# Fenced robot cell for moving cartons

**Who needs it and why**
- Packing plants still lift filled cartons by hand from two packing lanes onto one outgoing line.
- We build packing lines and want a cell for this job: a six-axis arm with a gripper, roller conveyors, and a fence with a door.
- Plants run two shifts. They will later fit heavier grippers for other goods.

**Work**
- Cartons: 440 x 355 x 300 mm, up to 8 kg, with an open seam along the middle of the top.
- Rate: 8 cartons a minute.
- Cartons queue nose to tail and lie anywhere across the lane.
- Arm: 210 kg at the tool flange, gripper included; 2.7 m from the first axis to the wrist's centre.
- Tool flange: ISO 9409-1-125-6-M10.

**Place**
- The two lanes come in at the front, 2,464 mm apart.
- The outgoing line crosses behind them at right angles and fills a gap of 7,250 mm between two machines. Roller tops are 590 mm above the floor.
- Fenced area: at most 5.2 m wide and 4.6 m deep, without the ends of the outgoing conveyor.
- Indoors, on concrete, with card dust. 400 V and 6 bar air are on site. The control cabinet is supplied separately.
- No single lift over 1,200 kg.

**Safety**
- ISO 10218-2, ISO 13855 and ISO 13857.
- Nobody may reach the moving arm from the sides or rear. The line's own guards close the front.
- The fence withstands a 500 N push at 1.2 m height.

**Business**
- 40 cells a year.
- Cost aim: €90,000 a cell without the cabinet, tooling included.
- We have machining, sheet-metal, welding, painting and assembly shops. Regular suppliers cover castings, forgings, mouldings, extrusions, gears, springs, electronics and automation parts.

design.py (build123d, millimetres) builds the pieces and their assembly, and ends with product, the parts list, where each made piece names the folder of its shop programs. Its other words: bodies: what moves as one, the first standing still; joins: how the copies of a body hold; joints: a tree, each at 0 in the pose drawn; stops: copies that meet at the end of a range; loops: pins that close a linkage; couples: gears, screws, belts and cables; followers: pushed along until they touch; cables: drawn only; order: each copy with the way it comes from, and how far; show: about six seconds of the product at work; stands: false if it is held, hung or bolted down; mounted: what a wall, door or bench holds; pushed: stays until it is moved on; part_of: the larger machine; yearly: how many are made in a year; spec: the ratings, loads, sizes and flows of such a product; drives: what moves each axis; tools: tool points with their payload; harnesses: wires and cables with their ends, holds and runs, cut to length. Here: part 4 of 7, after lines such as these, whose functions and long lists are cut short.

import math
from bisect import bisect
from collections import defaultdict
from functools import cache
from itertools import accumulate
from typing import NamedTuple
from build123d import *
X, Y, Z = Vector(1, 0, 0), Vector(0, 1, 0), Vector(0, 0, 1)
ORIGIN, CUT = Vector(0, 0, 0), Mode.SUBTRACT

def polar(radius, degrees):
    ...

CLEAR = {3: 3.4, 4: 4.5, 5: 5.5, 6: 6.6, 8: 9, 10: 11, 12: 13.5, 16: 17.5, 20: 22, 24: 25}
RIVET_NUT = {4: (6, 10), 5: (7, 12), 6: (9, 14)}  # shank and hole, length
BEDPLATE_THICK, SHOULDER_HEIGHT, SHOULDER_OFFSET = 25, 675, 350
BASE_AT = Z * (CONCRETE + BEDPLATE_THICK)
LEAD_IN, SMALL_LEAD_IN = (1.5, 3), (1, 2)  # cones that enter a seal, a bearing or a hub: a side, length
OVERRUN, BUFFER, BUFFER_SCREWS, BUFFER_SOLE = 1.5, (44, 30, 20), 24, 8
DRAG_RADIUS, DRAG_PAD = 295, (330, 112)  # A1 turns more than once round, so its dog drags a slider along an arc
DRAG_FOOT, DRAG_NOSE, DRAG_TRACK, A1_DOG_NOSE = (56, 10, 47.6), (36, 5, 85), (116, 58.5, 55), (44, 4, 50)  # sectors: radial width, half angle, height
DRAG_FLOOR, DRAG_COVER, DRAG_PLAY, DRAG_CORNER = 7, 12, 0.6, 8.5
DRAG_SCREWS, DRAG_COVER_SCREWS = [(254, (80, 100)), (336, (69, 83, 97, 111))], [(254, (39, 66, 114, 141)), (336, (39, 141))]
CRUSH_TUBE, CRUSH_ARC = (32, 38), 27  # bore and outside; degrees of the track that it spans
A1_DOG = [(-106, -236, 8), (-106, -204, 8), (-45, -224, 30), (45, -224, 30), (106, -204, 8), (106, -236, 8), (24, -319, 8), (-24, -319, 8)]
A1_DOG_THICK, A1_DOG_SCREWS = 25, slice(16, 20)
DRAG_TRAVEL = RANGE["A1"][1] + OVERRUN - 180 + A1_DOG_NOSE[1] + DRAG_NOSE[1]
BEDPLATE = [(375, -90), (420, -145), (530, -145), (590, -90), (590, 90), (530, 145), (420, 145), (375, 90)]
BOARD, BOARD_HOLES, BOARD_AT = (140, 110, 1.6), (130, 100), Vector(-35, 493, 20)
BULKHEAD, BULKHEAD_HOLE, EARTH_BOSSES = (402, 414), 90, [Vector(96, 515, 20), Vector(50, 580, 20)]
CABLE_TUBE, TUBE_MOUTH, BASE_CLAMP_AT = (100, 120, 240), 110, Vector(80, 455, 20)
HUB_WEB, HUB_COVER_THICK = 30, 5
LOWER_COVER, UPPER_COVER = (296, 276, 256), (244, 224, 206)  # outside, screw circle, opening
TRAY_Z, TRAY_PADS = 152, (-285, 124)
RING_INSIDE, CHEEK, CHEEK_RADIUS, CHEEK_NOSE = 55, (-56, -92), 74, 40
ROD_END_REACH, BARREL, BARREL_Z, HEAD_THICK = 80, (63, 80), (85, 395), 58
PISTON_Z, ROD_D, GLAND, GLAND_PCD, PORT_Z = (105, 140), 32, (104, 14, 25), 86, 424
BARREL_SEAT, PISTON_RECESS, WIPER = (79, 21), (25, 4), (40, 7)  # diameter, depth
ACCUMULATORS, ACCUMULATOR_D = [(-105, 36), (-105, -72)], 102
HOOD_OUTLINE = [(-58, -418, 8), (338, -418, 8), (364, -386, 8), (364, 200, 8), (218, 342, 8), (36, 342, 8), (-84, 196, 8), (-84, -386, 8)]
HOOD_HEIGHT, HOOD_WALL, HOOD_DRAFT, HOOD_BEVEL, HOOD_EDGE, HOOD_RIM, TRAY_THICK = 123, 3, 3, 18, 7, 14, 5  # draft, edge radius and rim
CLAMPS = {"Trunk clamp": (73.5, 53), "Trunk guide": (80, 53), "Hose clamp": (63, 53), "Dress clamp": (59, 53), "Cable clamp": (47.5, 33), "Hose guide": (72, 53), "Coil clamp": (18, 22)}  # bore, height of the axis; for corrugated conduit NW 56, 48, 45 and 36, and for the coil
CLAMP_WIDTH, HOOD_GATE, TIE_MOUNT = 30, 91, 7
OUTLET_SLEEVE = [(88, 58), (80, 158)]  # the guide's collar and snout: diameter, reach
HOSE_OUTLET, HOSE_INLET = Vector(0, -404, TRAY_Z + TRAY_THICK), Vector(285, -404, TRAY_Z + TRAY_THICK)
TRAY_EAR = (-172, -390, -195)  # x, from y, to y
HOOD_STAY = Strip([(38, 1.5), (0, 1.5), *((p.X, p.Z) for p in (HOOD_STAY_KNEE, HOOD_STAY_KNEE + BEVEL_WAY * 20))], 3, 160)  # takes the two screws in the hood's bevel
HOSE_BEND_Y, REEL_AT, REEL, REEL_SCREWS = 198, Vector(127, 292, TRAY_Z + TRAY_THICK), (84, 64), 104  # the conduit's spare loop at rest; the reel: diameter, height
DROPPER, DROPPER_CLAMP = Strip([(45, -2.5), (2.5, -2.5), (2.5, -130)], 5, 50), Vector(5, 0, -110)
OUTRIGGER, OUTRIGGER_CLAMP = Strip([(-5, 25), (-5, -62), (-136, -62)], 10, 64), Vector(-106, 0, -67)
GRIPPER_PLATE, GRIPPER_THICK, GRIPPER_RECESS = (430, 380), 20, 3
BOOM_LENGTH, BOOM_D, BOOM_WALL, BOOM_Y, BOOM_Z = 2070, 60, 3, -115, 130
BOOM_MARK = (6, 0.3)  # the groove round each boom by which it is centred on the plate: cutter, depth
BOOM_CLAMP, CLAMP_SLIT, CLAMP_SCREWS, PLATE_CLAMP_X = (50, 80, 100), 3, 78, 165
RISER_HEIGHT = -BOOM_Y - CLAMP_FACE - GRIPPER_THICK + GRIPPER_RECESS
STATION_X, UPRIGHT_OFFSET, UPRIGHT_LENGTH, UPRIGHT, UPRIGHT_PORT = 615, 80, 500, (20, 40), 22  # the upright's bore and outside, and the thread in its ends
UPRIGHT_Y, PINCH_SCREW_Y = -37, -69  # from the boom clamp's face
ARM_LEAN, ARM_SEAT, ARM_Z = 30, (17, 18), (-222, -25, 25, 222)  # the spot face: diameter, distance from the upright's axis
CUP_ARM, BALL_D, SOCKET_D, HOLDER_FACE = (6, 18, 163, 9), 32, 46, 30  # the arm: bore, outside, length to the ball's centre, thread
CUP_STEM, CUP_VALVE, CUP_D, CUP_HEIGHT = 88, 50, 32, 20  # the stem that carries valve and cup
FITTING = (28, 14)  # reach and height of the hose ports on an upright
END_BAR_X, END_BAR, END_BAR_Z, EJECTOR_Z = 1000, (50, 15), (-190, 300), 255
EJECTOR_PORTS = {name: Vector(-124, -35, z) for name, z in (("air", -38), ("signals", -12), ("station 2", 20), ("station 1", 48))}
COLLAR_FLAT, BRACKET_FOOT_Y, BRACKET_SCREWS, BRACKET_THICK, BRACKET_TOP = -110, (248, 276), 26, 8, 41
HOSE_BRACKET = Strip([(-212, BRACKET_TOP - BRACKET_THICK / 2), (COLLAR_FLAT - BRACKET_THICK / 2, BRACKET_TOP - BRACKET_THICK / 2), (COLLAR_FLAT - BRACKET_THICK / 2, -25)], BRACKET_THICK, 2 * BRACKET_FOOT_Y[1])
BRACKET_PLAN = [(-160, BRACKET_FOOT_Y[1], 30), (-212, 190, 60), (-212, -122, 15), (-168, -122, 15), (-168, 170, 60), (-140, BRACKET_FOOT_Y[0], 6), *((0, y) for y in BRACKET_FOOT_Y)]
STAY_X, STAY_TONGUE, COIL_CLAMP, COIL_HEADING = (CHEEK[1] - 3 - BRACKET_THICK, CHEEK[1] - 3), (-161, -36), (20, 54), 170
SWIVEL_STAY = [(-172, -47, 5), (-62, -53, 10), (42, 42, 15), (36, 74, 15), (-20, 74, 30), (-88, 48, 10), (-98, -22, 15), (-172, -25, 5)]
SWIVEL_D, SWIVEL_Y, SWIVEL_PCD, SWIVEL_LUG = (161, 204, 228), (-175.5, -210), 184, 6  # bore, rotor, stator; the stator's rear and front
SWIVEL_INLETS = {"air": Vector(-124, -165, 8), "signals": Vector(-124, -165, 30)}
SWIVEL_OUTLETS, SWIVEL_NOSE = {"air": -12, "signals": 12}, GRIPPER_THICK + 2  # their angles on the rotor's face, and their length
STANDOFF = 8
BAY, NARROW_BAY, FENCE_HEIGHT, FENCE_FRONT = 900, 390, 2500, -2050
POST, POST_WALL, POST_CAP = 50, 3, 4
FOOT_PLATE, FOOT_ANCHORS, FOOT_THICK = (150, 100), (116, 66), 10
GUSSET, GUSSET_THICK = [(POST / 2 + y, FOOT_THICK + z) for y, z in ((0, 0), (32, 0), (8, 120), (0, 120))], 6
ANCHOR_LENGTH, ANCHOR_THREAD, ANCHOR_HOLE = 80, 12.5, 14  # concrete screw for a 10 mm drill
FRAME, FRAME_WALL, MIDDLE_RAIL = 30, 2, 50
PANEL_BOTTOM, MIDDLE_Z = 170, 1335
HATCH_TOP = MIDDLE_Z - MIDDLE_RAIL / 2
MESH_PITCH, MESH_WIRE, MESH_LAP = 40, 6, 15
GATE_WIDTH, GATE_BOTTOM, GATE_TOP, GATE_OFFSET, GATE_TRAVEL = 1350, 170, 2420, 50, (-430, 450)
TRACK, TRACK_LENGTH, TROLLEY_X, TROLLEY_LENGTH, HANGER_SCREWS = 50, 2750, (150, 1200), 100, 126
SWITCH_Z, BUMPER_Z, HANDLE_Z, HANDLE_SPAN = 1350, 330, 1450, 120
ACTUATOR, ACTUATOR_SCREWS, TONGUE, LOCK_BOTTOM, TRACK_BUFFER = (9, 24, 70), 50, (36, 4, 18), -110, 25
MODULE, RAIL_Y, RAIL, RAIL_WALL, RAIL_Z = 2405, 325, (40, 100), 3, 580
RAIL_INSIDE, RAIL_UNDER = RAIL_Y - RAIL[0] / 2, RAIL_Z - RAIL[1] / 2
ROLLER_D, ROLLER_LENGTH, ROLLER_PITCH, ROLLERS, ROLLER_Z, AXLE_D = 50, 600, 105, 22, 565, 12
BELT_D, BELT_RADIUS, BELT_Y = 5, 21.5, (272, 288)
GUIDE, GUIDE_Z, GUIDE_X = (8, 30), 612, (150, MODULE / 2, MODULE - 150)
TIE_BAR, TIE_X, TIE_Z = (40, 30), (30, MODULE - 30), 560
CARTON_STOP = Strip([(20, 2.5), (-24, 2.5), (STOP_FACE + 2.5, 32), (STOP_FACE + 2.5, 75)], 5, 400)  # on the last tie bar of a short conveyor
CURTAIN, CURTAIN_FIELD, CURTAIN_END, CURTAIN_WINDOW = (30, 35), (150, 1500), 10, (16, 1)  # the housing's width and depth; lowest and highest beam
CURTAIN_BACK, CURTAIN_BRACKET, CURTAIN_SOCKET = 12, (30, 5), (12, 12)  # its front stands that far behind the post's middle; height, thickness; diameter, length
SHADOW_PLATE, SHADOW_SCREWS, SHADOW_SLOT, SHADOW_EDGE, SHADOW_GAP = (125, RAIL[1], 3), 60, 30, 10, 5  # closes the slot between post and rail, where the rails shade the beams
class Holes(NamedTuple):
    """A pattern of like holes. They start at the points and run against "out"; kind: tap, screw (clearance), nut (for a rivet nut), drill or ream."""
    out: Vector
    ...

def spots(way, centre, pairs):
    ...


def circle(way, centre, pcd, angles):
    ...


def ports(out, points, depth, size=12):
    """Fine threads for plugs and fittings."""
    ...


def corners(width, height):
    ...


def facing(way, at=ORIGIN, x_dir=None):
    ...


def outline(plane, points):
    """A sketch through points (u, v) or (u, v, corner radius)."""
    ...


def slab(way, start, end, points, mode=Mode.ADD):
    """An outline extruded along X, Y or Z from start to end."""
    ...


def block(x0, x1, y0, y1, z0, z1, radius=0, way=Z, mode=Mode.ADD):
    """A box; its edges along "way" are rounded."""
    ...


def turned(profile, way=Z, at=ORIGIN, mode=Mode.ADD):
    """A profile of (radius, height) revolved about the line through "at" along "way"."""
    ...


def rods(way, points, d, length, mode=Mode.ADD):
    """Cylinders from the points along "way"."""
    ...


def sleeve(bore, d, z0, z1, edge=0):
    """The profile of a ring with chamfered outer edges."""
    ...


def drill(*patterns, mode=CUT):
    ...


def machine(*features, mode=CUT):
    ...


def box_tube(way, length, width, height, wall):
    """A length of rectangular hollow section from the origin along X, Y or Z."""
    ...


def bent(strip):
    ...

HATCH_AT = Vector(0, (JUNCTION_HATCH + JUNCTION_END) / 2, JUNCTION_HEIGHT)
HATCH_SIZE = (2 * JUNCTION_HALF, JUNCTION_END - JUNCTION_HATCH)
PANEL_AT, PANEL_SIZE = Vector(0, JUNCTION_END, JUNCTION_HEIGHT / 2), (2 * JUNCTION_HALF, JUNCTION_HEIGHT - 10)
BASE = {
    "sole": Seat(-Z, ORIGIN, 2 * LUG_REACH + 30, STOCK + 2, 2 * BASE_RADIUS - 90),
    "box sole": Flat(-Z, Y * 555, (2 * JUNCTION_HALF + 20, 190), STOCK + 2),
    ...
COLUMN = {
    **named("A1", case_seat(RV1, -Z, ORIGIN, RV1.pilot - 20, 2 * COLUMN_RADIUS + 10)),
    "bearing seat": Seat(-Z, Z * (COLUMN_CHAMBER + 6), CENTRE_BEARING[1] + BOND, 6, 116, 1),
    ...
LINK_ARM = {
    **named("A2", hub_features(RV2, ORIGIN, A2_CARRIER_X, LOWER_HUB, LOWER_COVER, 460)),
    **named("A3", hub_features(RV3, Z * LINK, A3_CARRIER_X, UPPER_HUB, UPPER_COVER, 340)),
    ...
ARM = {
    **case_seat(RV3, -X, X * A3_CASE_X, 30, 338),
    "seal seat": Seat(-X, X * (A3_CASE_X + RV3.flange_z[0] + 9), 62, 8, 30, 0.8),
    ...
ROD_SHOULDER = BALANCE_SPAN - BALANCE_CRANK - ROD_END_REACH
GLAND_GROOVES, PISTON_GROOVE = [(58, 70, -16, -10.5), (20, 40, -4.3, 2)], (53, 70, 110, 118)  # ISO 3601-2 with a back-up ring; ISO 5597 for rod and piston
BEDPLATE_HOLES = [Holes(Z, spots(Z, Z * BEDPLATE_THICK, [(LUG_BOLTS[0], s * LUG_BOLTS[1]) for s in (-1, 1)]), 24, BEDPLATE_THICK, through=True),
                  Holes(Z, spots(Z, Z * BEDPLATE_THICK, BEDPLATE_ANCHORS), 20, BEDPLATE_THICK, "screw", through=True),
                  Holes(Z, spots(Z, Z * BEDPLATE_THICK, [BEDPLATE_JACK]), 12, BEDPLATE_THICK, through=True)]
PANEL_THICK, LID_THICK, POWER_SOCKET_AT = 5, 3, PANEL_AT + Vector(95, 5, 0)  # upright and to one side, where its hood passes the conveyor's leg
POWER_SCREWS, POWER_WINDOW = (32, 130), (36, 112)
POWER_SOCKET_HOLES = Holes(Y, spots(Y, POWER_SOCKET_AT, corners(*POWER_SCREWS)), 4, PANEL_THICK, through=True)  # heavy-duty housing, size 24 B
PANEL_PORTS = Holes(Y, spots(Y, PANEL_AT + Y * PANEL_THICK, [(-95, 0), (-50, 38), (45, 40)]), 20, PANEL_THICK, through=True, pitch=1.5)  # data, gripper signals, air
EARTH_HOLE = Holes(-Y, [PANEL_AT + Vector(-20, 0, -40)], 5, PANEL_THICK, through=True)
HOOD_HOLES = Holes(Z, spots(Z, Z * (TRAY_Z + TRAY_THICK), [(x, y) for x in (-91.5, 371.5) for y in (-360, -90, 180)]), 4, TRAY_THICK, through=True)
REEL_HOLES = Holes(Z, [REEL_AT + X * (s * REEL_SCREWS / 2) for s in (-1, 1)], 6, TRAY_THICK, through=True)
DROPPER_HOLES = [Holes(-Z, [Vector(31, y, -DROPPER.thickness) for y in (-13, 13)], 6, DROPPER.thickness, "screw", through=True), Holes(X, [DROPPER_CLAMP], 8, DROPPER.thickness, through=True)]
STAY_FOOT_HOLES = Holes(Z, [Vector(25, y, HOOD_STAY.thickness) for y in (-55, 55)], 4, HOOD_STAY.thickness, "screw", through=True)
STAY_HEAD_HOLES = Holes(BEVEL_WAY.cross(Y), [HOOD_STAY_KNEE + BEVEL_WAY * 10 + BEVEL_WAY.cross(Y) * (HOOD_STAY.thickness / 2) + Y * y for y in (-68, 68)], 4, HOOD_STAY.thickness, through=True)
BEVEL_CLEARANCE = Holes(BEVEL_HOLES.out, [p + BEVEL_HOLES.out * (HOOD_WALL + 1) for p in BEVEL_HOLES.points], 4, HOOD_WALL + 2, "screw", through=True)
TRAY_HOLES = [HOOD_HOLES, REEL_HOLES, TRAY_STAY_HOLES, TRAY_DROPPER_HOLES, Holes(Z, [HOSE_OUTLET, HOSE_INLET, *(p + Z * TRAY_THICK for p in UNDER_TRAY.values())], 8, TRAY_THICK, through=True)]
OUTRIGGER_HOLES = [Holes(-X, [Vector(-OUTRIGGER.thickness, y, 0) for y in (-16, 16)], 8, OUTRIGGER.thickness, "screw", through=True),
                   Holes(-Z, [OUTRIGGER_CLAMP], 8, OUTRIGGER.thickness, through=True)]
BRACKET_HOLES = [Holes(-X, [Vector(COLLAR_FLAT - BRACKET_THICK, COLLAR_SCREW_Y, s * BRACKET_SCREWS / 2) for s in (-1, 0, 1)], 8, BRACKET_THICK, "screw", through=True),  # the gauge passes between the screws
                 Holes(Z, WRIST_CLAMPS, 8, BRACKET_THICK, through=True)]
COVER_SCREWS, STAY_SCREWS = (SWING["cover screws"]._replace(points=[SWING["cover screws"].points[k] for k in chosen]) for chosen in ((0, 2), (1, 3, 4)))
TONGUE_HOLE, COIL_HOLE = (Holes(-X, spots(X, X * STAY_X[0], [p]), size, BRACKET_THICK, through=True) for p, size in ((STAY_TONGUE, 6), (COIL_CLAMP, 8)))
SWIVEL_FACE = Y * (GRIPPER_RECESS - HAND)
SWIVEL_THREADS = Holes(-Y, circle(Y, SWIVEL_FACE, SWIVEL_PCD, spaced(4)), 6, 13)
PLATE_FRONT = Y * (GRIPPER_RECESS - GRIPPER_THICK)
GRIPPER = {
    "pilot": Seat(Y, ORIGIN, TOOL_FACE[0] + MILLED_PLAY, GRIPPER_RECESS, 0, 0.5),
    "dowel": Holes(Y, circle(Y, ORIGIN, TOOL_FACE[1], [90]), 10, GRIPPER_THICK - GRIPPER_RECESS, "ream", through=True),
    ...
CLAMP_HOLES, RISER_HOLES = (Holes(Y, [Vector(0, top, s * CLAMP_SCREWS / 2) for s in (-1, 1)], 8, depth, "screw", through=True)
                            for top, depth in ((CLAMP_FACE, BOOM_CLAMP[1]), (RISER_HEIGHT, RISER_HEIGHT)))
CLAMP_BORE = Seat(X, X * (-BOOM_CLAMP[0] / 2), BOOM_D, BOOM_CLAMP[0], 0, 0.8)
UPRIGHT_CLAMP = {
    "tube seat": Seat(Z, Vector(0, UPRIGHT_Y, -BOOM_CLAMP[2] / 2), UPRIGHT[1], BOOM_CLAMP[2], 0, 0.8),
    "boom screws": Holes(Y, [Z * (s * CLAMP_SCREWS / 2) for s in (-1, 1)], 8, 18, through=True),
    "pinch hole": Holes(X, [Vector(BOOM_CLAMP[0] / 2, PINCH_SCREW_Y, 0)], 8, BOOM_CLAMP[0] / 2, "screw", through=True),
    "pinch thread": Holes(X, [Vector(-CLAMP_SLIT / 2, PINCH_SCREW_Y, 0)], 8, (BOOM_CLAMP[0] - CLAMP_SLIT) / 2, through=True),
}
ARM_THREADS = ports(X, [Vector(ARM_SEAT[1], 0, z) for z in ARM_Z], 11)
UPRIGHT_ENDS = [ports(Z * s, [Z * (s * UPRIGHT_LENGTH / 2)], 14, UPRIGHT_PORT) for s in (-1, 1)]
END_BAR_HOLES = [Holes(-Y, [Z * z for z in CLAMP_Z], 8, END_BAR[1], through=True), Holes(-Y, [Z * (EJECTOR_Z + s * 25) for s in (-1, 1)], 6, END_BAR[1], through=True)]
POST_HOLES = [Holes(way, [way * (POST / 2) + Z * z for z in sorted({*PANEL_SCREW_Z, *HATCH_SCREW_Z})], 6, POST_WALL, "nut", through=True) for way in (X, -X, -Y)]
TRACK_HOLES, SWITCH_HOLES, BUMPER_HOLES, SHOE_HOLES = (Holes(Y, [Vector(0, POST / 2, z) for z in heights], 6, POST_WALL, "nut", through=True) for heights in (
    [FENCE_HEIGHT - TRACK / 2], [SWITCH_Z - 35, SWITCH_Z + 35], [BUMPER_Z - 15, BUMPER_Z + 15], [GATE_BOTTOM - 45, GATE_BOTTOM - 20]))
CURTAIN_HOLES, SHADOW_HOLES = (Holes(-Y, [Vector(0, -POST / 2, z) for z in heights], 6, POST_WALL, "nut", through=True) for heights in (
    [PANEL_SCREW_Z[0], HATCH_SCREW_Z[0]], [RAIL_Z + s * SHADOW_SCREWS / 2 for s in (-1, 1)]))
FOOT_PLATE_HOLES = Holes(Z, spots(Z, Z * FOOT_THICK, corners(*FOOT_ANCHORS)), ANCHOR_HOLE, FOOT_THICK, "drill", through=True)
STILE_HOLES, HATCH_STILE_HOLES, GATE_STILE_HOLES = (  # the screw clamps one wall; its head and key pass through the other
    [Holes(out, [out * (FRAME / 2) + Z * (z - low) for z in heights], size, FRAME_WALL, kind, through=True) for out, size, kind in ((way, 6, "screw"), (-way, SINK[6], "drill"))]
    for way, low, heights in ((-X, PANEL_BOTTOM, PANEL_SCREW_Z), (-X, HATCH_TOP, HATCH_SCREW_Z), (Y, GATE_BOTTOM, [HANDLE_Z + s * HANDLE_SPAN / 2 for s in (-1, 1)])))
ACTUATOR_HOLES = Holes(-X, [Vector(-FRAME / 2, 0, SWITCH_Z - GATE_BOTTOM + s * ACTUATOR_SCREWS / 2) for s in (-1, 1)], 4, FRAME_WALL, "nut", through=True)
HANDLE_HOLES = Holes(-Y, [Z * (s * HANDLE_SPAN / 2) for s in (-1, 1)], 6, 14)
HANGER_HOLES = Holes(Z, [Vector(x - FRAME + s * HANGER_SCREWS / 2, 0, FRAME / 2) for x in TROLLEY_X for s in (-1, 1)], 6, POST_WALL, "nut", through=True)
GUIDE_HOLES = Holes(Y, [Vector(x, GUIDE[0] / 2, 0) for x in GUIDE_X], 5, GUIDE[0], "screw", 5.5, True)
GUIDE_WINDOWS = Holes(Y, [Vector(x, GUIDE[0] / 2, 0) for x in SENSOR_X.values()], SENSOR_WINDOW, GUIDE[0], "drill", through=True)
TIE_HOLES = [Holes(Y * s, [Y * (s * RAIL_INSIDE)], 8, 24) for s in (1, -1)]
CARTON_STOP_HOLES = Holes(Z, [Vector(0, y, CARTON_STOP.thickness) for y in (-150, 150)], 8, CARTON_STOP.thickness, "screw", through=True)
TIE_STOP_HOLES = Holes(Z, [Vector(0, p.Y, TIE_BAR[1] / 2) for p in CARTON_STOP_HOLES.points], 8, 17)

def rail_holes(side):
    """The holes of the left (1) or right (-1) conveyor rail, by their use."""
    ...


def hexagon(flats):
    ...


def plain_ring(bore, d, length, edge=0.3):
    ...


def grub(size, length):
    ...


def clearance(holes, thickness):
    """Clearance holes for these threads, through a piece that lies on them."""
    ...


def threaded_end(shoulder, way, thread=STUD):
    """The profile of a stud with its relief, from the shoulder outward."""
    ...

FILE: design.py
def make_piston_rod():
    with BuildPart() as rod:
        turned([*threaded_end(PISTON_Z[1], -1)[::-1], (ROD_D / 2, PISTON_Z[1]), (ROD_D / 2, ROD_SHOULDER - LEAD_IN[1]), (ROD_D / 2 - LEAD_IN[0], ROD_SHOULDER), *threaded_end(ROD_SHOULDER, 1)])
    return rod.part


def o_ring(bore, cord):
    with BuildPart() as ring:
        Torus((bore + cord) / 2, cord / 2)
    return ring.part


def make_gland_seal():
    return o_ring(58, 3)


def make_backup_ring():
    return plain_ring(GLAND_GROOVES[0][0], BARREL[0], 1.4, 0)


def make_stud_seal():
    """Lies in the relief of the rod's thread, and seals the piston's bore."""
    return o_ring(20.3, 2.62)


def u_cup(bore, d, length):
    """Its lips point toward +z, to the oil, and are drawn as they are before they are pressed."""
    inner, outer = bore / 2, d / 2
    with BuildPart() as seal:
        turned([(inner, 0), (outer, 0), (outer + 0.4, length), (outer - 1, length), ((inner + outer) / 2, length / 2), (inner + 1, length), (inner - 0.4, length)])
    return seal.part


def make_piston_seal():
    return u_cup(PISTON_GROOVE[0], BARREL[0], 7.3)


def make_rod_seal():
    return u_cup(ROD_D, GLAND_GROOVES[1][1], 5.7)


def make_rod_wiper():
    r, (d, depth) = ROD_D / 2, WIPER
    with BuildPart() as wiper:
        turned([(r + 1.5, 0), (d / 2 + 0.1, 0), (d / 2 + 0.1, depth), (r + 2, depth), (r + 0.5, depth + 3), (r - 0.4, depth + 3), (r + 1.5, depth - 3)])
    return wiper.part


@cache
def make_accumulator():
    r = ACCUMULATOR_D / 2
    with BuildPart() as vessel:
        turned([(4, -14), (10, -14), (10, 0), (18, 0), (18, 18), (r, 24, 38), (r, 91), (r + 2, 91), (r + 2, 99), (r, 99), (r, 166, 38), (16, 172), (16, 190, 3), (0, 190),
                (0, 164), (r - 6, 160, 34), (r - 6, 30, 34), (4, 26)])
    return vessel.part


def port_fitting(d, length):
    with BuildPart() as fitting:
        turned(sleeve(0, 12, -10, 1, 0.6))
        slab(Z, 0, 8, hexagon(17))
        turned(sleeve(0, d, 7, length, 1))
        rods(Z, [Z * -10], 4, 14, CUT)
    return fitting.part


@cache
def make_filling_valve():
    """With its screw cap; the ball inside opens only when a hose is screwed on."""
    return port_fitting(16, 32)


def make_burst_plug():
    return port_fitting(14, 16)


def make_pressure_gauge():
    with BuildPart() as gauge:
        turned([(0, -12), (6, -12), (6, 0), (9, 0), (9, 8), (22, 8), (22, 28, 2), (0, 28)])
    return gauge.part


# ---------------------------------------------------------------- Base, covers, hose box and clamps


@cache
def make_bedplate():
    with BuildPart() as plate:
        slab(Z, 0, BEDPLATE_THICK, [(*p, 10) for p in BEDPLATE])
        drill(*BEDPLATE_HOLES)
    return plate.part


@cache
def make_base_bolt():
    with BuildPart() as bolt:
        turned([(0, -65), (11.4, -65), (12, -64.4), (12, 0), (0, 0)])
        slab(Z, 0, 15, hexagon(36))
    return bolt.part


@cache
def make_resin_anchor():
    """With its washer and nut."""
    tip = -BASE_AT.Z
    with BuildPart() as anchor:
        turned([(0, tip), (9, tip), (10, tip + 2), (10, 0), (18.5, 0), (18.5, 3), (10, 3), (10, 25), (9, 26), (0, 26)])
        slab(Z, 3, 19, hexagon(30))
    return anchor.part


def make_cable_tube():
    bore, d, length = CABLE_TUBE
    with BuildPart() as tube:
        turned([(TUBE_MOUTH / 2, 0), (d / 2 - 1, 0), (d / 2 - 0.05, 1), (d / 2 - 0.05, length - 2), (d / 2 - 1, length), (TUBE_MOUTH / 2, length), (bore / 2, length - 8), (bore / 2, 8)])
    return tube.part


def make_junction_lid():
    with BuildPart() as lid:
        extrude(outline(facing(Z, HATCH_AT), [(*p, 6) for p in corners(*HATCH_SIZE)]), LID_THICK, dir=Z)
        drill(clearance(BASE["hatch screws"], LID_THICK))
    return lid.part


def make_connector_panel():
    with BuildPart() as panel:
        extrude(outline(facing(Y, PANEL_AT), [(*p, 6) for p in corners(*PANEL_SIZE)]), PANEL_THICK, dir=Y)
        extrude(outline(facing(Y, POWER_SOCKET_AT), [(*p, 3) for p in corners(*POWER_WINDOW)]), PANEL_THICK, dir=-Y, mode=CUT)
        drill(clearance(BASE["panel screws"], PANEL_THICK), POWER_SOCKET_HOLES, PANEL_PORTS, EARTH_HOLE)
    return panel.part


def make_power_socket():
    with BuildPart() as socket:
        block(-22, 22, 0, 4, -70, 70, 4, Y)
        block(-21, 21, 0, 29, -60, 60, 5, Y)
        block(-17, 17, 14, 29, -56, 56, 3, Y, CUT)
        block(-17, 17, -20, 0, -53, 53)
        rods(Y, spots(Y, ORIGIN, corners(*POWER_SCREWS)), CLEAR[4], 4, CUT)
    return socket.part


def panel_socket(d, length, bore=0):
    with BuildPart() as socket:
        slab(Z, 0, 5, hexagon(25))
        turned(sleeve(0, d, 1, length, 1))
        turned(sleeve(0, 20, -12, 1, 0.6))
        rods(-Z, [Z * length], bore or d - 4, length + 12 if bore else 10, CUT)
    return socket.part


def make_data_socket():
    return panel_socket(23, 22)


def make_signal_socket():
    return panel_socket(12, 18)


def make_air_bulkhead():
    return panel_socket(19, 24, 8)


def make_bulkhead_grommet():
    """Split, so that it closes round the laid conduit"""
    bore, r, wall = CLAMPS["Trunk clamp"][0] / 2, BULKHEAD_HOLE / 2, BULKHEAD[1] - BULKHEAD[0]
    with BuildPart() as grommet:
        turned([(bore + 3, -5), (r - 1, -5), (r + 3, 0), (r + 0.3, 0), (r + 0.3, wall), (r + 7, wall), (r + 7, wall + 4), (bore, wall + 4), (bore, wall - 4)])
    return grommet.part


@cache
def make_earth_washer():
    return plain_ring(6.4, 11, 0.7, 0)


def hub_cover(cover, holes):
    with BuildPart() as disc:
        rods(-X, [sum(holes.points, ORIGIN) / len(holes.points)], cover[0], HUB_COVER_THICK)
        drill(clearance(holes, HUB_COVER_THICK))
    return disc.part


def make_shoulder_cover():
    return hub_cover(LOWER_COVER, LINK_ARM["A2 cover screws"])


def make_elbow_cover():
    return hub_cover(UPPER_COVER, LINK_ARM["A3 cover screws"])


@cache
def make_buffer():
    length, width, height = BUFFER
    with BuildPart() as buffer:
        slab(Z, 0, height, [(*p, 4) for p in corners(length, width)])
        drill(Holes(Z, [Vector(s * BUFFER_SCREWS / 2, 0, height) for s in (-1, 1)], 5, height, "screw", height - BUFFER_SOLE))
    return buffer.part


A1_DOG_HOLES = clearance(COLUMN["A1 case screws"]._replace(points=COLUMN["A1 case screws"].points[A1_DOG_SCREWS]), A1_DOG_THICK)


def drag_sector(width, half, corner=3, middle=90):
    """A piece of the ring that the drag stop runs on."""
    arcs = [[polar(r, middle + k * half) for k in (-1, 0, 1)] for r in (DRAG_RADIUS - width / 2, DRAG_RADIUS + width / 2)]
    with BuildSketch() as sector:
        with BuildLine():
            for arc in arcs:
                ThreePointArc(*arc)
            for k in (0, 2):
                Line(arcs[0][k], arcs[1][k])
        make_face()
        fillet(sector.vertices(), corner)
    return sector.sketch


def dog_tip():
    return drag_sector(*A1_DOG_NOSE[:2], middle=270)


def make_stop_dog():
    """Hangs under the A1 reducer's flange, on four of its screws"""
    with BuildPart() as dog:
        slab(Z, -A1_DOG_THICK, 0, A1_DOG)
        extrude(dog_tip(), A1_DOG_NOSE[2], dir=-Z)
        drill(A1_DOG_HOLES)
    return dog.part


def make_stop_slider():
    with BuildPart() as slider:
        for width, half, height in (DRAG_FOOT, DRAG_NOSE):
            extrude(drag_sector(width, half), height, dir=Z)
    return slider.part


def drag_slot(slider):
    """Room for the slider's travel and the two crush tubes."""
    return drag_sector(slider[0] + DRAG_PLAY, DRAG_FOOT[1] + DRAG_TRAVEL + CRUSH_ARC, DRAG_CORNER)


TRACK_THREADS, TRACK_BOLTS = (Holes(Z, spots(Z, Z * DRAG_TRACK[2], [polar(r, a) for r, angles in pattern for a in angles]), 12, depth, kind, through=kind == "screw")
                              for pattern, depth, kind in ((DRAG_COVER_SCREWS, 21, "tap"), (DRAG_SCREWS, DRAG_TRACK[2], "screw")))


def make_stop_track():
    with BuildPart() as track:
        extrude(drag_sector(*DRAG_TRACK[:2]), DRAG_TRACK[2], dir=Z)
        extrude(Pos(0, 0, DRAG_FLOOR) * drag_slot(DRAG_FOOT), DRAG_TRACK[2], dir=Z, mode=CUT)
        drill(TRACK_THREADS, TRACK_BOLTS)
    return track.part


def make_stop_cover():
    """Holds the slider's foot and the crush tubes down"""
    with BuildPart() as cover:
        extrude(drag_sector(*DRAG_TRACK[:2]), DRAG_COVER, dir=Z)
        extrude(drag_slot(DRAG_NOSE), DRAG_COVER, dir=Z, mode=CUT)
        drill(*(clearance(h._replace(points=[p - Z * DRAG_TRACK[2] for p in h.points]), DRAG_COVER) for h in (TRACK_THREADS, TRACK_BOLTS)))
    return cover.part


@cache
def make_crush_tube():
    """A chord of the track's arc, mitred to lie flat on the slider and on the track's end"""
    rise, half = polar(DRAG_RADIUS, CRUSH_ARC / 2)
    with BuildPart() as tube:
        turned(sleeve(*CRUSH_TUBE, -2 * half, 2 * half), X)
        slab(Z, -CRUSH_TUBE[1], CRUSH_TUBE[1], [(0, -rise), (2 * half, rise), (-2 * half, rise)], Mode.INTERSECT)
    return tube.part


def conduit_clamp(bore, rise, stud=9):
    with BuildPart() as clamp:
        turned(sleeve(0, bore + 18, -CLAMP_WIDTH / 2, CLAMP_WIDTH / 2, 3), X, Z * rise)
        turned(sleeve(0, 28, 0, rise))
        turned(sleeve(0, 8, -stud, 1, 0.6))
        rods(X, [Vector(-CLAMP_WIDTH / 2, 0, rise)], bore, CLAMP_WIDTH, CUT)
    return clamp.part


@cache
def make_trunk_clamp():
    return conduit_clamp(*CLAMPS["Trunk clamp"])


@cache
def make_trunk_guide():
    return conduit_clamp(*CLAMPS["Trunk guide"])


@cache
def make_hose_clamp():
    return conduit_clamp(*CLAMPS["Hose clamp"])


@cache
def make_dress_clamp():
    return conduit_clamp(*CLAMPS["Dress clamp"])


@cache
def make_cable_clamp():
    return conduit_clamp(*CLAMPS["Cable clamp"])


def make_coil_clamp():
    return conduit_clamp(*CLAMPS["Coil clamp"], BRACKET_THICK - 1)


def make_hose_guide():
    """The conduit slides out through its flared snout."""
    (bore, rise), ((collar, step), (snout, reach)), back = CLAMPS["Hose guide"], OUTLET_SLEEVE, -CLAMP_WIDTH / 2
    with BuildPart() as guide:
        add(conduit_clamp(bore, rise))
        turned([(bore / 2, back), (collar / 2, back, 2), (collar / 2, step, 2), (snout / 2, step), (snout / 2, reach, 1), (snout / 2 - 2, reach), (bore / 2, reach - 30, 60)], X, Z * rise)
    return guide.part


def make_hose_reel():
    """A spring drum in its case; the rope leaves by the nose"""
    d, height = REEL
    with BuildPart() as reel:
        turned(sleeve(0, d, 0, height, 4))
        block(-REEL_SCREWS / 2 - 9, REEL_SCREWS / 2 + 9, -12, 12, 0, 5, 6)
        rods(-Y, [Z * CLAMPS["Hose guide"][1]], 12, d / 2 + 4)
        drill(clearance(REEL_HOLES._replace(points=[p - REEL_AT for p in REEL_HOLES.points]), 5))
    return reel.part


def thin_nut(size, flats):
    """ISO 4035"""
    with BuildPart() as nut:
        slab(Z, 0, size / 2, hexagon(flats))
        rods(Z, [ORIGIN], size, size / 2, CUT)
    return nut.part


@cache
def make_jam_nut():
    return thin_nut(8, 13)


@cache
def make_tie_mount():
    """The cable lies along x; the tie passes under the bridge."""
    with BuildPart() as mount:
        block(-12.5, 12.5, -12.5, 12.5, 0, 2, 2)
        block(-6, 6, -3, 3, 2, TIE_MOUNT)
        block(-3.5, 3.5, -3, 3, 2, TIE_MOUNT - 2, mode=CUT)
    return mount.part


def make_hose_outrigger():
    with BuildPart() as bracket:
        bent(OUTRIGGER)
        drill(*OUTRIGGER_HOLES)
    return bracket.part


def make_hose_dropper():
    with BuildPart() as dropper:
        bent(DROPPER)
        drill(*DROPPER_HOLES)
    return dropper.part


def make_hose_bracket():
    """Reaches from the wrist collar past the swing frame's cheek, and carries the conduit's last two clamps."""
    with BuildPart() as bracket:
        bent(HOSE_BRACKET)
        slab(Z, -BRACKET_TOP, BRACKET_TOP, BRACKET_PLAN, Mode.INTERSECT)
        drill(*BRACKET_HOLES)
    return bracket.part


def swivel_stay_holes():
    return TONGUE_HOLE, COIL_HOLE, clearance(STAY_SCREWS, CHEEK[1] - STAY_X[0])


def make_swivel_stay():
    """Lies on the cheek cover. It holds the end of the coil round A5, and its tongue keeps the swivel's stator from turning"""
    with BuildPart() as stay:
        slab(X, *STAY_X, SWIVEL_STAY)
        drill(*swivel_stay_holes())
    return stay.part


def make_swivel_stator():
    """With its port block and its lug"""
    (_, bore, d), (rear, front), (y, z) = SWIVEL_D, SWIVEL_Y, STAY_TONGUE
    with BuildPart() as stator:
        turned(sleeve(0, d, front, rear, 1.5), Y)
        block(-136, -80, front + 2, rear - 2, -4, 42, 4, Y)
        rods(-Y, SWIVEL_INLETS.values(), 15, 14)
        block(STAY_X[0] - SWIVEL_LUG, STAY_X[0], rear - 20, y + 9, z - 10, z + 10, 3, X)
        rods(Y, [Y * front], bore + 0.2, rear - front, CUT)
        drill(clearance(TONGUE_HOLE, SWIVEL_LUG))
    return stator.part


def make_swivel_rotor():
    """Its two outlets reach through the gripper plate"""
    with BuildPart() as rotor:
        turned(sleeve(*SWIVEL_D[:2], SWIVEL_FACE.Y, SWIVEL_Y[0] - 1, 0.5), Y)
        rods(-Y, circle(Y, SWIVEL_FACE, SWIVEL_PCD, SWIVEL_OUTLETS.values()), 15, SWIVEL_NOSE)
        drill(SWIVEL_THREADS)
    return rotor.part


def hood_plan(z, more):
    with BuildSketch(Plane.XY.offset(z)) as plan:
        add(outline(Plane.XY, [(x, y, 18) for x, y, _ in HOOD_OUTLINE]))
        if more:
            offset(amount=more)
    return plan.sketch


def make_hose_tray():
    ear, front, rear = TRAY_EAR
    with BuildPart() as tray:
        extrude(hood_plan(TRAY_Z, HOOD_RIM + 2), TRAY_THICK, dir=Z)
        block(ear, 0, front, rear, TRAY_Z, TRAY_Z + TRAY_THICK, 15)
        drill(*TRAY_HOLES, clearance(ARM["tray screws"], TRAY_THICK))
    return tray.part


def make_hood_stay():
    with BuildPart() as stay:
        bent(HOOD_STAY)
        drill(STAY_FOOT_HOLES, STAY_HEAD_HOLES)
    return stay.part


def hood_body(wall):
    foot = TRAY_Z + TRAY_THICK
    top, lean, front = foot + HOOD_HEIGHT - wall, math.tan(math.radians(HOOD_DRAFT)), HOOD_OUTLINE[0][1] + wall / 2.4
    with BuildPart() as body:
        loft([hood_plan(foot, -wall).face(), hood_plan(top, -wall - lean * (top - foot)).face()], ruled=True)
        slab(X, -200, 500, [(front, top - HOOD_BEVEL - 7), (front + HOOD_BEVEL + 8, top + 1), (front, top + 1)], CUT)
        fillet({edge for face in body.faces() if face.normal_at().Z > 0.5 for edge in face.edges()}, HOOD_EDGE - wall)
    return body.part


def hood_gates():
    return [p + Z * CLAMPS["Hose clamp"][1] for p in (HOSE_OUTLET, HOSE_INLET)]


def make_hose_hood():
    with BuildPart() as hood:
        add(hood_body(0))
        extrude(hood_plan(TRAY_Z + TRAY_THICK, HOOD_RIM), HOOD_WALL, dir=Z)
        add(hood_body(HOOD_WALL), mode=CUT)
        for p in hood_gates():
            rods(-Y, [p + Y * 10], HOOD_GATE, 50, CUT)
            block(p.X - HOOD_GATE / 2, p.X + HOOD_GATE / 2, p.Y - 40, p.Y + 10, TRAY_Z, p.Z, mode=CUT)
        drill(clearance(HOOD_HOLES, HOOD_WALL), BEVEL_CLEARANCE)
    return hood.part


# ---------------------------------------------------------------- Gripper


def make_gripper_plate():
    with BuildPart() as plate:
        slab(Y, PLATE_FRONT.Y, GRIPPER_RECESS, [(*p, 10) for p in corners(*GRIPPER_PLATE)])
        machine(*GRIPPER.values())
    return plate.part


@cache
def make_boom_tube():
    cutter, depth = BOOM_MARK
    with BuildPart() as tube:
        turned(sleeve(BOOM_D - 2 * BOOM_WALL, BOOM_D, -BOOM_LENGTH / 2, BOOM_LENGTH / 2), X)
        Torus((BOOM_D + cutter) / 2 - depth, cutter / 2, rotation=(0, 90, 0), mode=CUT)
    return tube.part


@cache
def make_boom_cap():
    """Its ribs, 1 mm over the bore, are drawn laid flat, like those of all tube plugs"""
    with BuildPart() as cap:
        turned(sleeve(0, BOOM_D, 0, 3, 0.5))
        turned(sleeve(BOOM_D - 12, BOOM_D - 2 * BOOM_WALL, -12, 1, 1))
    return cap.part


@cache
def make_boom_clamp():
    """One of its two screws crosses the slit and draws the bore shut."""
    length, height, width = BOOM_CLAMP
    with BuildPart() as clamp:
        Box(length, height, width)
        machine(CLAMP_BORE, CLAMP_HOLES)
        block(-length / 2, length / 2, -CLAMP_SLIT / 2, CLAMP_SLIT / 2, -width / 2, 0, mode=CUT)
    return clamp.part


@cache
def make_clamp_riser():
    length, _, width = BOOM_CLAMP
    with BuildPart() as riser:
        block(-length / 2, length / 2, 0, RISER_HEIGHT, -width / 2, width / 2)
        drill(RISER_HOLES)
    return riser.part


@cache
def make_upright_clamp():
    """Lies crosswise on a boom clamp, whose screws hold it. Its own screw draws the slit shut round the upright."""
    width, height, length = BOOM_CLAMP
    with BuildPart() as clamp:
        block(-width / 2, width / 2, -height, 0, -length / 2, length / 2)
        machine(*UPRIGHT_CLAMP.values())
        block(-CLAMP_SLIT / 2, CLAMP_SLIT / 2, -height, UPRIGHT_Y, -length / 2, length / 2, mode=CUT)
    return clamp.part


@cache
def make_cup_upright():
    """A thick-walled tube that leads the vacuum to four cup arms."""
    with BuildPart() as upright:
        turned(sleeve(*UPRIGHT, -UPRIGHT_LENGTH / 2, UPRIGHT_LENGTH / 2))
        rods(X, ARM_THREADS.points, ARM_SEAT[0], UPRIGHT[1], CUT)
        drill(ARM_THREADS, *UPRIGHT_ENDS)
    return upright.part


@cache
def make_upright_plug():
    return grub(UPRIGHT_PORT, 14)


@cache
def make_cup_arm():
    """It ends in the ball of its joint."""
    bore, d, length, thread = CUP_ARM
    with BuildPart() as arm:
        turned([(0, -thread), (5, -thread), (6, 1 - thread), (6, 0), (8, 0), (8, 3), (d / 2, 4), (d / 2, length - 28), (6, length - 24), (6, length), (0, length)])
        with Locations(Z * length):
            Sphere(BALL_D / 2)
        rods(Z, [Z * -thread], bore, length + thread + BALL_D, CUT)
    return arm.part


def stem_port(reach):
    return ports(Z, [Vector(reach, 0, HOLDER_FACE)], 14)


@cache
def make_cup_holder(reach):
    """The socket of the locked ball joint, about the origin, and the eye that takes the cup's stem."""
    with BuildPart() as holder:
        turned([(0, -2), (SOCKET_D / 2, -2, 1), (SOCKET_D / 2, 24, 14), (0, 24)])
        block(0, reach, -8, 8, 1, 19, 4, X)
        turned(sleeve(0, 30, -4, HOLDER_FACE, 2), Z, X * reach)
        Sphere(BALL_D / 2, mode=CUT)
        rods(Z, [Z * 4], BALL_D, 14, CUT)
        rods(X, [Z * 10], CUP_ARM[0], reach, CUT)
        rods(Z, [Vector(reach, 0, 5)], 8, HOLDER_FACE, CUT)
        drill(stem_port(reach))
    return holder.part


@cache
def make_cup_stem():
    with BuildPart() as stem:
        turned([(2.5, -12), (5, -12), (6, -11), (6, 0), (8, 0), (8, 5), (4, 6), (4, CUP_STEM), (2.5, CUP_STEM)])
    return stem.part


@cache
def make_cup_valve():
    """It shuts if its cup is left open."""
    with BuildPart() as valve:
        turned([(2.5, 0), (12, 0, 2), (12, 20, 2), (8, 22), (8, CUP_VALVE), (2.5, CUP_VALVE)])
    return valve.part


@cache
def make_suction_cup():
    r = CUP_D / 2
    with BuildPart() as cup:
        turned([(2.5, 0), (9, 0), (9, 3), (r - 1, 7), (10, 12), (r, CUP_HEIGHT), (r - 1.2, CUP_HEIGHT), (8, 12), (r - 4.5, 7), (2.5, 3)])
    return cup.part


def hose_fitting(start, d, height):
    with BuildPart() as fitting:
        turned(sleeve(0, UPRIGHT_PORT, -10, 1, 0.6))
        turned(sleeve(0, d, 0, height, 2))
        rods(X, [Vector(start, 0, FITTING[1])], 15, FITTING[0] - start)
        rods(X, [Vector(start, 0, FITTING[1])], 6, FITTING[0] - start, CUT)
        rods(Z, [Z * -10], 14, height + 5, CUT)
    return fitting.part


@cache
def make_station_filter():
    """The vacuum line passes through its head."""
    return hose_fitting(-FITTING[0], 44, 110)


@cache
def make_hose_elbow():
    return hose_fitting(0, 28, 26)


def make_end_bar():
    with BuildPart() as bar:
        block(-END_BAR[0] / 2, END_BAR[0] / 2, 0, END_BAR[1], *END_BAR_Z)
        drill(*END_BAR_HOLES)
    return bar.part


def make_vacuum_unit():
    """The valve block, and the round housing of the two ejectors with their silencers: one channel for each station."""
    with BuildPart() as unit:
        block(-35, 35, -50, 0, -45, 45, 8, Y)
        turned(sleeve(0, 90, -55, 70, 6), Z, Vector(-72, -35, 0))
        turned(sleeve(0, 40, 60, 78, 3), Z, Vector(-72, -35, 0))
        rods(Z, [Vector(12, -25, 45)], 24, 22)
        rods(X, EJECTOR_PORTS.values(), 14, 12)
        drill(Holes(-Y, [Vector(0, -50, s * 25) for s in (-1, 1)], 6, 50, "screw", 20))
    return unit.part


# ---------------------------------------------------------------- Resolver board


def make_resolver_board():
    with BuildPart() as board:
        slab(Z, 0, BOARD[2], corners(*BOARD[:2]))
        rods(Z, spots(Z, ORIGIN, corners(*BOARD_HOLES)), 3.2, BOARD[2], CUT)
    return board.part


@cache
def make_standoff():
    with BuildPart() as post:
        slab(Z, 0, STANDOFF, hexagon(5.5))
        turned(sleeve(0, 3, -6, 1, 0.3))
        rods(-Z, [Z * STANDOFF], 3, 6, CUT)
    return post.part


# ---------------------------------------------------------------- Fence and gate


def post_tube():
    with Locations(Z * FOOT_THICK):
        add(plain_tube(Z, FENCE_HEIGHT - FOOT_THICK - POST_CAP, POST, POST, POST_WALL))
    drill(*POST_HOLES)


def plain_tube(way, length, width, height, wall, *holes):
    with BuildPart() as tube:
        box_tube(way, length, width, height, wall)
        drill(*holes)
    return tube.part


@cache
def make_post():
    with BuildPart() as post:
        post_tube()
        drill(SHADOW_HOLES)
    return post.part


@cache
def make_gate_post():
    with BuildPart() as post:
        post_tube()
        drill(TRACK_HOLES, SWITCH_HOLES, BUMPER_HOLES, SHOE_HOLES)
    return post.part


@cache
def make_post_foot():
    with BuildPart() as foot:
        slab(Z, 0, FOOT_THICK, [(*p, 8) for p in corners(*FOOT_PLATE)])
        drill(FOOT_PLATE_HOLES)
    return foot.part


@cache
def make_post_gusset():
    with BuildPart() as gusset:
        slab(X, -GUSSET_THICK / 2, GUSSET_THICK / 2, GUSSET)
    return gusset.part


@cache
def tube_plug(side, wall, head):
    with BuildPart() as cap:
        slab(Z, 0, head, [(*p, 1.5 * wall) for p in corners(side, side)])
        slab(Z, -10, 0, [(*p, wall) for p in corners(side - 2 * wall, side - 2 * wall)])
    return cap.part


def make_post_cap():
    return tube_plug(POST, POST_WALL, POST_CAP)


def make_stile_cap():
    return tube_plug(FRAME, FRAME_WALL, 2)

@cache
def make_rivet_nut(size):
    """Its flush head and the bulge that setting raises behind the wall aren't drawn"""
    d, length = RIVET_NUT[size]
    with BuildPart() as nut:
        turned(sleeve(size, d, -length, 0))
        rods(-Z, [ORIGIN], CLEAR[size], size, CUT)
    return nut.part


@cache
def make_floor_anchor():
    tip = -ANCHOR_LENGTH
    with BuildPart() as anchor:
        turned([(0, tip), (4, tip), (ANCHOR_THREAD / 2, tip + 6), (ANCHOR_THREAD / 2, 0), (11, 0), (11, 2), (0, 2)])
        slab(Z, 2, 10, hexagon(15))
    return anchor.part


@cache
def make_stile():
    return plain_tube(Z, FENCE_HEIGHT - PANEL_BOTTOM, FRAME, FRAME, FRAME_WALL, *STILE_HOLES)


@cache
def make_hatch_stile():
    return plain_tube(Z, FENCE_HEIGHT - HATCH_TOP, FRAME, FRAME, FRAME_WALL, *HATCH_STILE_HOLES)


@cache
def make_panel_rail():
    return plain_tube(X, BAY - POST - 2 * FRAME, FRAME, FRAME, FRAME_WALL)


@cache
def make_middle_rail():
    return plain_tube(X, BAY - POST - 2 * FRAME, FRAME, MIDDLE_RAIL, FRAME_WALL)


@cache
def make_narrow_rail():
    return plain_tube(X, NARROW_BAY - POST - 2 * FRAME, FRAME, FRAME, FRAME_WALL)


@cache
def make_narrow_middle_rail():
    return plain_tube(X, NARROW_BAY - POST - 2 * FRAME, FRAME, MIDDLE_RAIL, FRAME_WALL)


@cache
def make_gate_stile():
    return plain_tube(Z, GATE_TOP - GATE_BOTTOM, FRAME, FRAME, FRAME_WALL, *GATE_STILE_HOLES, ACTUATOR_HOLES)


@cache
def make_gate_rail():
    return plain_tube(X, GATE_WIDTH - 2 * FRAME, FRAME, FRAME, FRAME_WALL)


def make_gate_head():
    return plain_tube(X, GATE_WIDTH - 2 * FRAME, FRAME, FRAME, POST_WALL, HANGER_HOLES)


def wire_mesh(width, height):
    """Welded mesh for a frame of that outside size. Both layers of wire lie in one plane and are square"""
    width, height, gap = width - 2 * MESH_LAP, height - 2 * MESH_LAP, MESH_PITCH - MESH_WIRE
    grid = GridLocations(MESH_PITCH, MESH_PITCH, int((width - MESH_WIRE) // MESH_PITCH), int((height - MESH_WIRE) // MESH_PITCH))
    sheet = Face(Wire.make_rect(width, height), [Wire.make_rect(gap, gap, Plane(p)) for p in grid])
    with BuildPart() as mesh:
        extrude(Plane.XZ * sheet, MESH_WIRE, dir=Y, clean=False)
    return mesh.part


@cache
def make_mesh():
    return wire_mesh(BAY - POST, FENCE_HEIGHT - PANEL_BOTTOM)


@cache
def make_hatch_mesh():
    return wire_mesh(BAY - POST, FENCE_HEIGHT - HATCH_TOP)


@cache
def make_narrow_mesh():
    return wire_mesh(NARROW_BAY - POST, FENCE_HEIGHT - PANEL_BOTTOM)


def make_gate_mesh():
    return wire_mesh(GATE_WIDTH - 20, GATE_TOP - GATE_BOTTOM)


def make_gate_track():
    """Box track with a slot underneath, and its two end stops."""
    half, start = TRACK / 2, -BAY / 2 - POST / 2
    with BuildPart() as track:
        block(start, start + TRACK_LENGTH, -half, half, -half, half, 4, X)
        block(start, start + TRACK_LENGTH, 3 - half, half - 3, 3 - half, half - 3, mode=CUT)
        block(start, start + TRACK_LENGTH, -6, 6, -half, 0, mode=CUT)
        for x in (TROLLEY_X[0] - TROLLEY_LENGTH / 2 + GATE_TRAVEL[0] - 25, TROLLEY_X[1] + TROLLEY_LENGTH / 2 + GATE_TRAVEL[1] + TRACK_BUFFER):
            block(x, x + 20, 3 - half, half - 3, 3 - half, half - 3)
        rods(Y, [Vector(BAY * (k - 0.5), -half, 0) for k in range(4)], CLEAR[6], 3, CUT)
        rods(-Y, [Vector(BAY * (k - 0.5), half, 0) for k in range(4)], 14, 3, CUT)
    return track.part


def make_track_buffer():
    return plain_ring(0, 30, TRACK_BUFFER, 2)


@cache
def make_gate_trolley():
    drop = FENCE_HEIGHT - TRACK / 2 - GATE_TOP
    with BuildPart() as trolley:
        block(-TROLLEY_LENGTH / 2, TROLLEY_LENGTH / 2, -5.8, 5.8, -26, 8)
        rods(Y, [Vector(x, -15, -0.2) for x in (-26, 26)], 43.6, 30)
        block(-15, 15, -5, 5, -drop, 0)
        block(-HANGER_SCREWS / 2 - 12, HANGER_SCREWS / 2 + 12, -14, 14, -drop, 6 - drop, 4)
        rods(Z, [Vector(s * HANGER_SCREWS / 2, 0, -drop) for s in (-1, 1)], CLEAR[6], 6, CUT)
    return trolley.part


def make_gate_handle():
    half = HANDLE_SPAN / 2
    with BuildPart() as handle:
        slab(X, -8, 8, [(0, -half - 9), (45, -half - 9, 20), (45, half + 9, 20), (0, half + 9), (0, half - 9), (31, half - 9, 8), (31, 9 - half, 8), (0, 9 - half)])
        drill(HANDLE_HOLES)
    return handle.part


def make_gate_switch():
    """A guard lock: a sprung bolt inside drops through the tongue's eye, and a solenoid lifts it."""
    _, thick, height = TONGUE
    middle = GATE_OFFSET - POST / 2
    with BuildPart() as switch:
        block(-22, 8, 0, 40, LOCK_BOTTOM, 50, 2, Y)
        slab(Z, -height / 2 - 2, height / 2 + 2, [(x, middle + s * (thick / 2 + play)) for s in (-1, 1) for x, play in ((8, 4), (3, 1.5), (-19, 1.5))[::s]], CUT)
        drill(Holes(Y, [Vector(0, 40, p.Z - SWITCH_Z) for p in SWITCH_HOLES.points], 6, 40, "screw", 10))
        rods(Y, [Vector(-7, 40, LOCK_BOTTOM + 52)], 16, 4)  # button: asks for entry, and resets
        rods(-Z, [Vector(0, 20, LOCK_BOTTOM)], 12, 12)
    return switch.part


def make_stop_button():
    with BuildPart() as button:
        turned([(0, 0), (8, 0), (8, 10), (15, 12), (15, 20, 4), (0, 21)])
    return button.part


def make_switch_actuator():
    (thick, width, height), (reach, blade, high) = ACTUATOR, TONGUE
    with BuildPart() as actuator:
        block(-thick, 0, -width / 2, width / 2, -height / 2, height / 2, 4, X)
        slab(Y, -blade / 2, blade / 2, [(-thick, -high / 2), (-reach, -high / 2, 5), (-reach, high / 2, 5), (-thick, high / 2)])
        rods(Y, [Vector(9 - reach, -blade / 2, 0)], 9, blade, CUT)
        drill(Holes(-X, [Vector(-thick, 0, s * ACTUATOR_SCREWS / 2) for s in (-1, 1)], 4, thick, "screw", 4))
    return actuator.part


def make_gate_bumper():
    """The closing edge runs into its fork and stops on its floor."""
    middle, floor, half = GATE_OFFSET - POST / 2, BAY / 2 + GATE_TRAVEL[0], FRAME / 2 + 1
    with BuildPart() as bumper:
        block(-20, floor + 20, 0, 2 * middle, -30, 30, 8, Y)
        slab(Z, -30, 30, [(floor + x, middle + s * (half + flare)) for s in (-1, 1) for x, flare in ((20, 4), (10, 0), (0, 0))[::s]], CUT)
        drill(Holes(Y, [Vector(0, 2 * middle, p.Z - BUMPER_Z) for p in BUMPER_HOLES.points], 6, 2 * middle, "screw", 20))
    return bumper.part


def make_gate_shoe():
    """The gate's lower rail runs in its groove"""
    middle = GATE_OFFSET - POST / 2
    with BuildPart() as shoe:
        block(-20, 20, 0, 2 * middle, -60, 12)
        block(-20, 20, middle - FRAME / 2 - 1.5, middle + FRAME / 2 + 1.5, -3, 12, mode=CUT)
        drill(Holes(Y, [Vector(0, 2 * middle, p.Z - GATE_BOTTOM) for p in SHOE_HOLES.points], 6, 2 * middle, "screw", 20))
    return shoe.part


def curtain_socket(way):
    """The mouth of the socket under a light curtain that looks along +x (1) or -x (-1)."""
    return Vector(-way * (CURTAIN_BACK + CURTAIN[0] / 2), CURTAIN_BRACKET[1] + CURTAIN[1] / 2, CURTAIN_FIELD[0] - CURTAIN_END - CURTAIN_SOCKET[1])


@cache
def make_light_curtain(way):
    """Sender (1) or receiver (-1) with its two brackets; the origin is on the floor, in the middle of the post's face"""
    (low, high), (height, thick), (window, recess) = CURTAIN_FIELD, CURTAIN_BRACKET, CURTAIN_WINDOW
    front, rear, inlet = -way * CURTAIN_BACK, -way * (CURTAIN_BACK + CURTAIN[0]), curtain_socket(way)
    screws = [Vector(0, thick, p.Z) for p in CURTAIN_HOLES.points]
    with BuildPart() as curtain:
        block(*sorted((front, rear)), thick, thick + CURTAIN[1], low - CURTAIN_END, high + CURTAIN_END, 3)
        block(front - recess, front + recess, inlet.Y - window / 2, inlet.Y + window / 2, low - CURTAIN_END / 2, high + CURTAIN_END / 2, mode=CUT)
        for p in screws:
            block(*sorted((-front, rear)), 0, thick, p.Z - height / 2, p.Z + height / 2, 3, Y)
        drill(Holes(Y, screws, 6, thick, "screw"))
        rods(Z, [inlet], *CURTAIN_SOCKET)
    return curtain.part


@cache
def make_shadow_plate():
    """Its slots set its tip, at the origin, close to the conveyor's rail"""
    length, height, thick = SHADOW_PLATE
    with BuildPart() as plate:
        block(-length, 0, -height / 2, height / 2, 0, thick, 5)
        with BuildSketch():
            with Locations(*[(SHADOW_EDGE + SHADOW_SLOT / 2 - length, p.Z - RAIL_Z) for p in SHADOW_HOLES.points]):
                SlotCenterToCenter(SHADOW_SLOT, CLEAR[6])
        extrude(amount=thick, mode=CUT)
    return plate.part


# ---------------------------------------------------------------- Conveyors


@cache
def make_left_rail():
    return plain_tube(X, MODULE, *RAIL, RAIL_WALL, *rail_holes(1).values())


@cache
def make_right_rail():
    return plain_tube(X, MODULE, *RAIL, RAIL_WALL, *rail_holes(-1).values())


@cache
def make_rail_cap():
    with BuildPart() as cap:
        slab(X, 0, 4, [(*p, 4.5) for p in corners(*RAIL)])
        slab(X, -10, 0, [(*p, 3) for p in corners(RAIL[0] - 2 * RAIL_WALL, RAIL[1] - 2 * RAIL_WALL)])
    return cap.part


@cache
def make_side_guide():
    with BuildPart() as guide:
        slab(X, 1, MODULE - 1, corners(*GUIDE))
        drill(GUIDE_HOLES, GUIDE_WINDOWS)
    return guide.part


@cache
def make_tie_bar():
    with BuildPart() as bar:
        slab(Y, -RAIL_INSIDE, RAIL_INSIDE, corners(*TIE_BAR))
        drill(*TIE_HOLES, TIE_STOP_HOLES)
    return bar.part


@cache
def make_carton_stop():
    """The rollers square the carton against it"""
    with BuildPart() as stop:
        bent(CARTON_STOP)
        drill(CARTON_STOP_HOLES)
    return stop.part


def roller_shell():
    half, radius = ROLLER_LENGTH / 2, ROLLER_D / 2
    turned([(6, -half), (radius, -half), (radius, half), (6, half), (6, BELT_Y[0] - 10), (radius - 1.5, BELT_Y[0] - 10), (radius - 1.5, 20 - half), (6, 20 - half)], Y)
    for y in BELT_Y:
        turned(sleeve(2 * BELT_RADIUS - BELT_D, ROLLER_D, y - 3, y + 3), Y, mode=CUT)


@cache
def make_roller():
    with BuildPart() as roller:
        roller_shell()
    return roller.part


@cache
def make_motor_roller():
    with BuildPart() as roller:
        roller_shell()
        turned(sleeve(12, ROLLER_D - 2, 140, 170), Y)  # the gearbox's output hub
    return roller.part


def axle_shaft(reach):
    half, radius = ROLLER_LENGTH / 2 + 0.1, AXLE_D / 2 - 0.05
    turned([(0, -RAIL_INSIDE - 10), (radius - 1.5, -RAIL_INSIDE - 10), (radius, -RAIL_INSIDE - 7), (radius, -RAIL_INSIDE), (9, -RAIL_INSIDE), (9, -half), (radius, -half),
            (radius, half), (9, half), (9, RAIL_INSIDE), (radius, RAIL_INSIDE), (radius, RAIL_INSIDE + reach - 3), (radius - 1.5, RAIL_INSIDE + reach), (0, RAIL_INSIDE + reach)], Y)


@cache
def make_roller_axle():
    """Spring-loaded: either end pushes in flush with its collar, so a roller snaps in and out between the standing rails. Drawn as one solid"""
    with BuildPart() as axle:
        axle_shaft(10)
    return axle.part
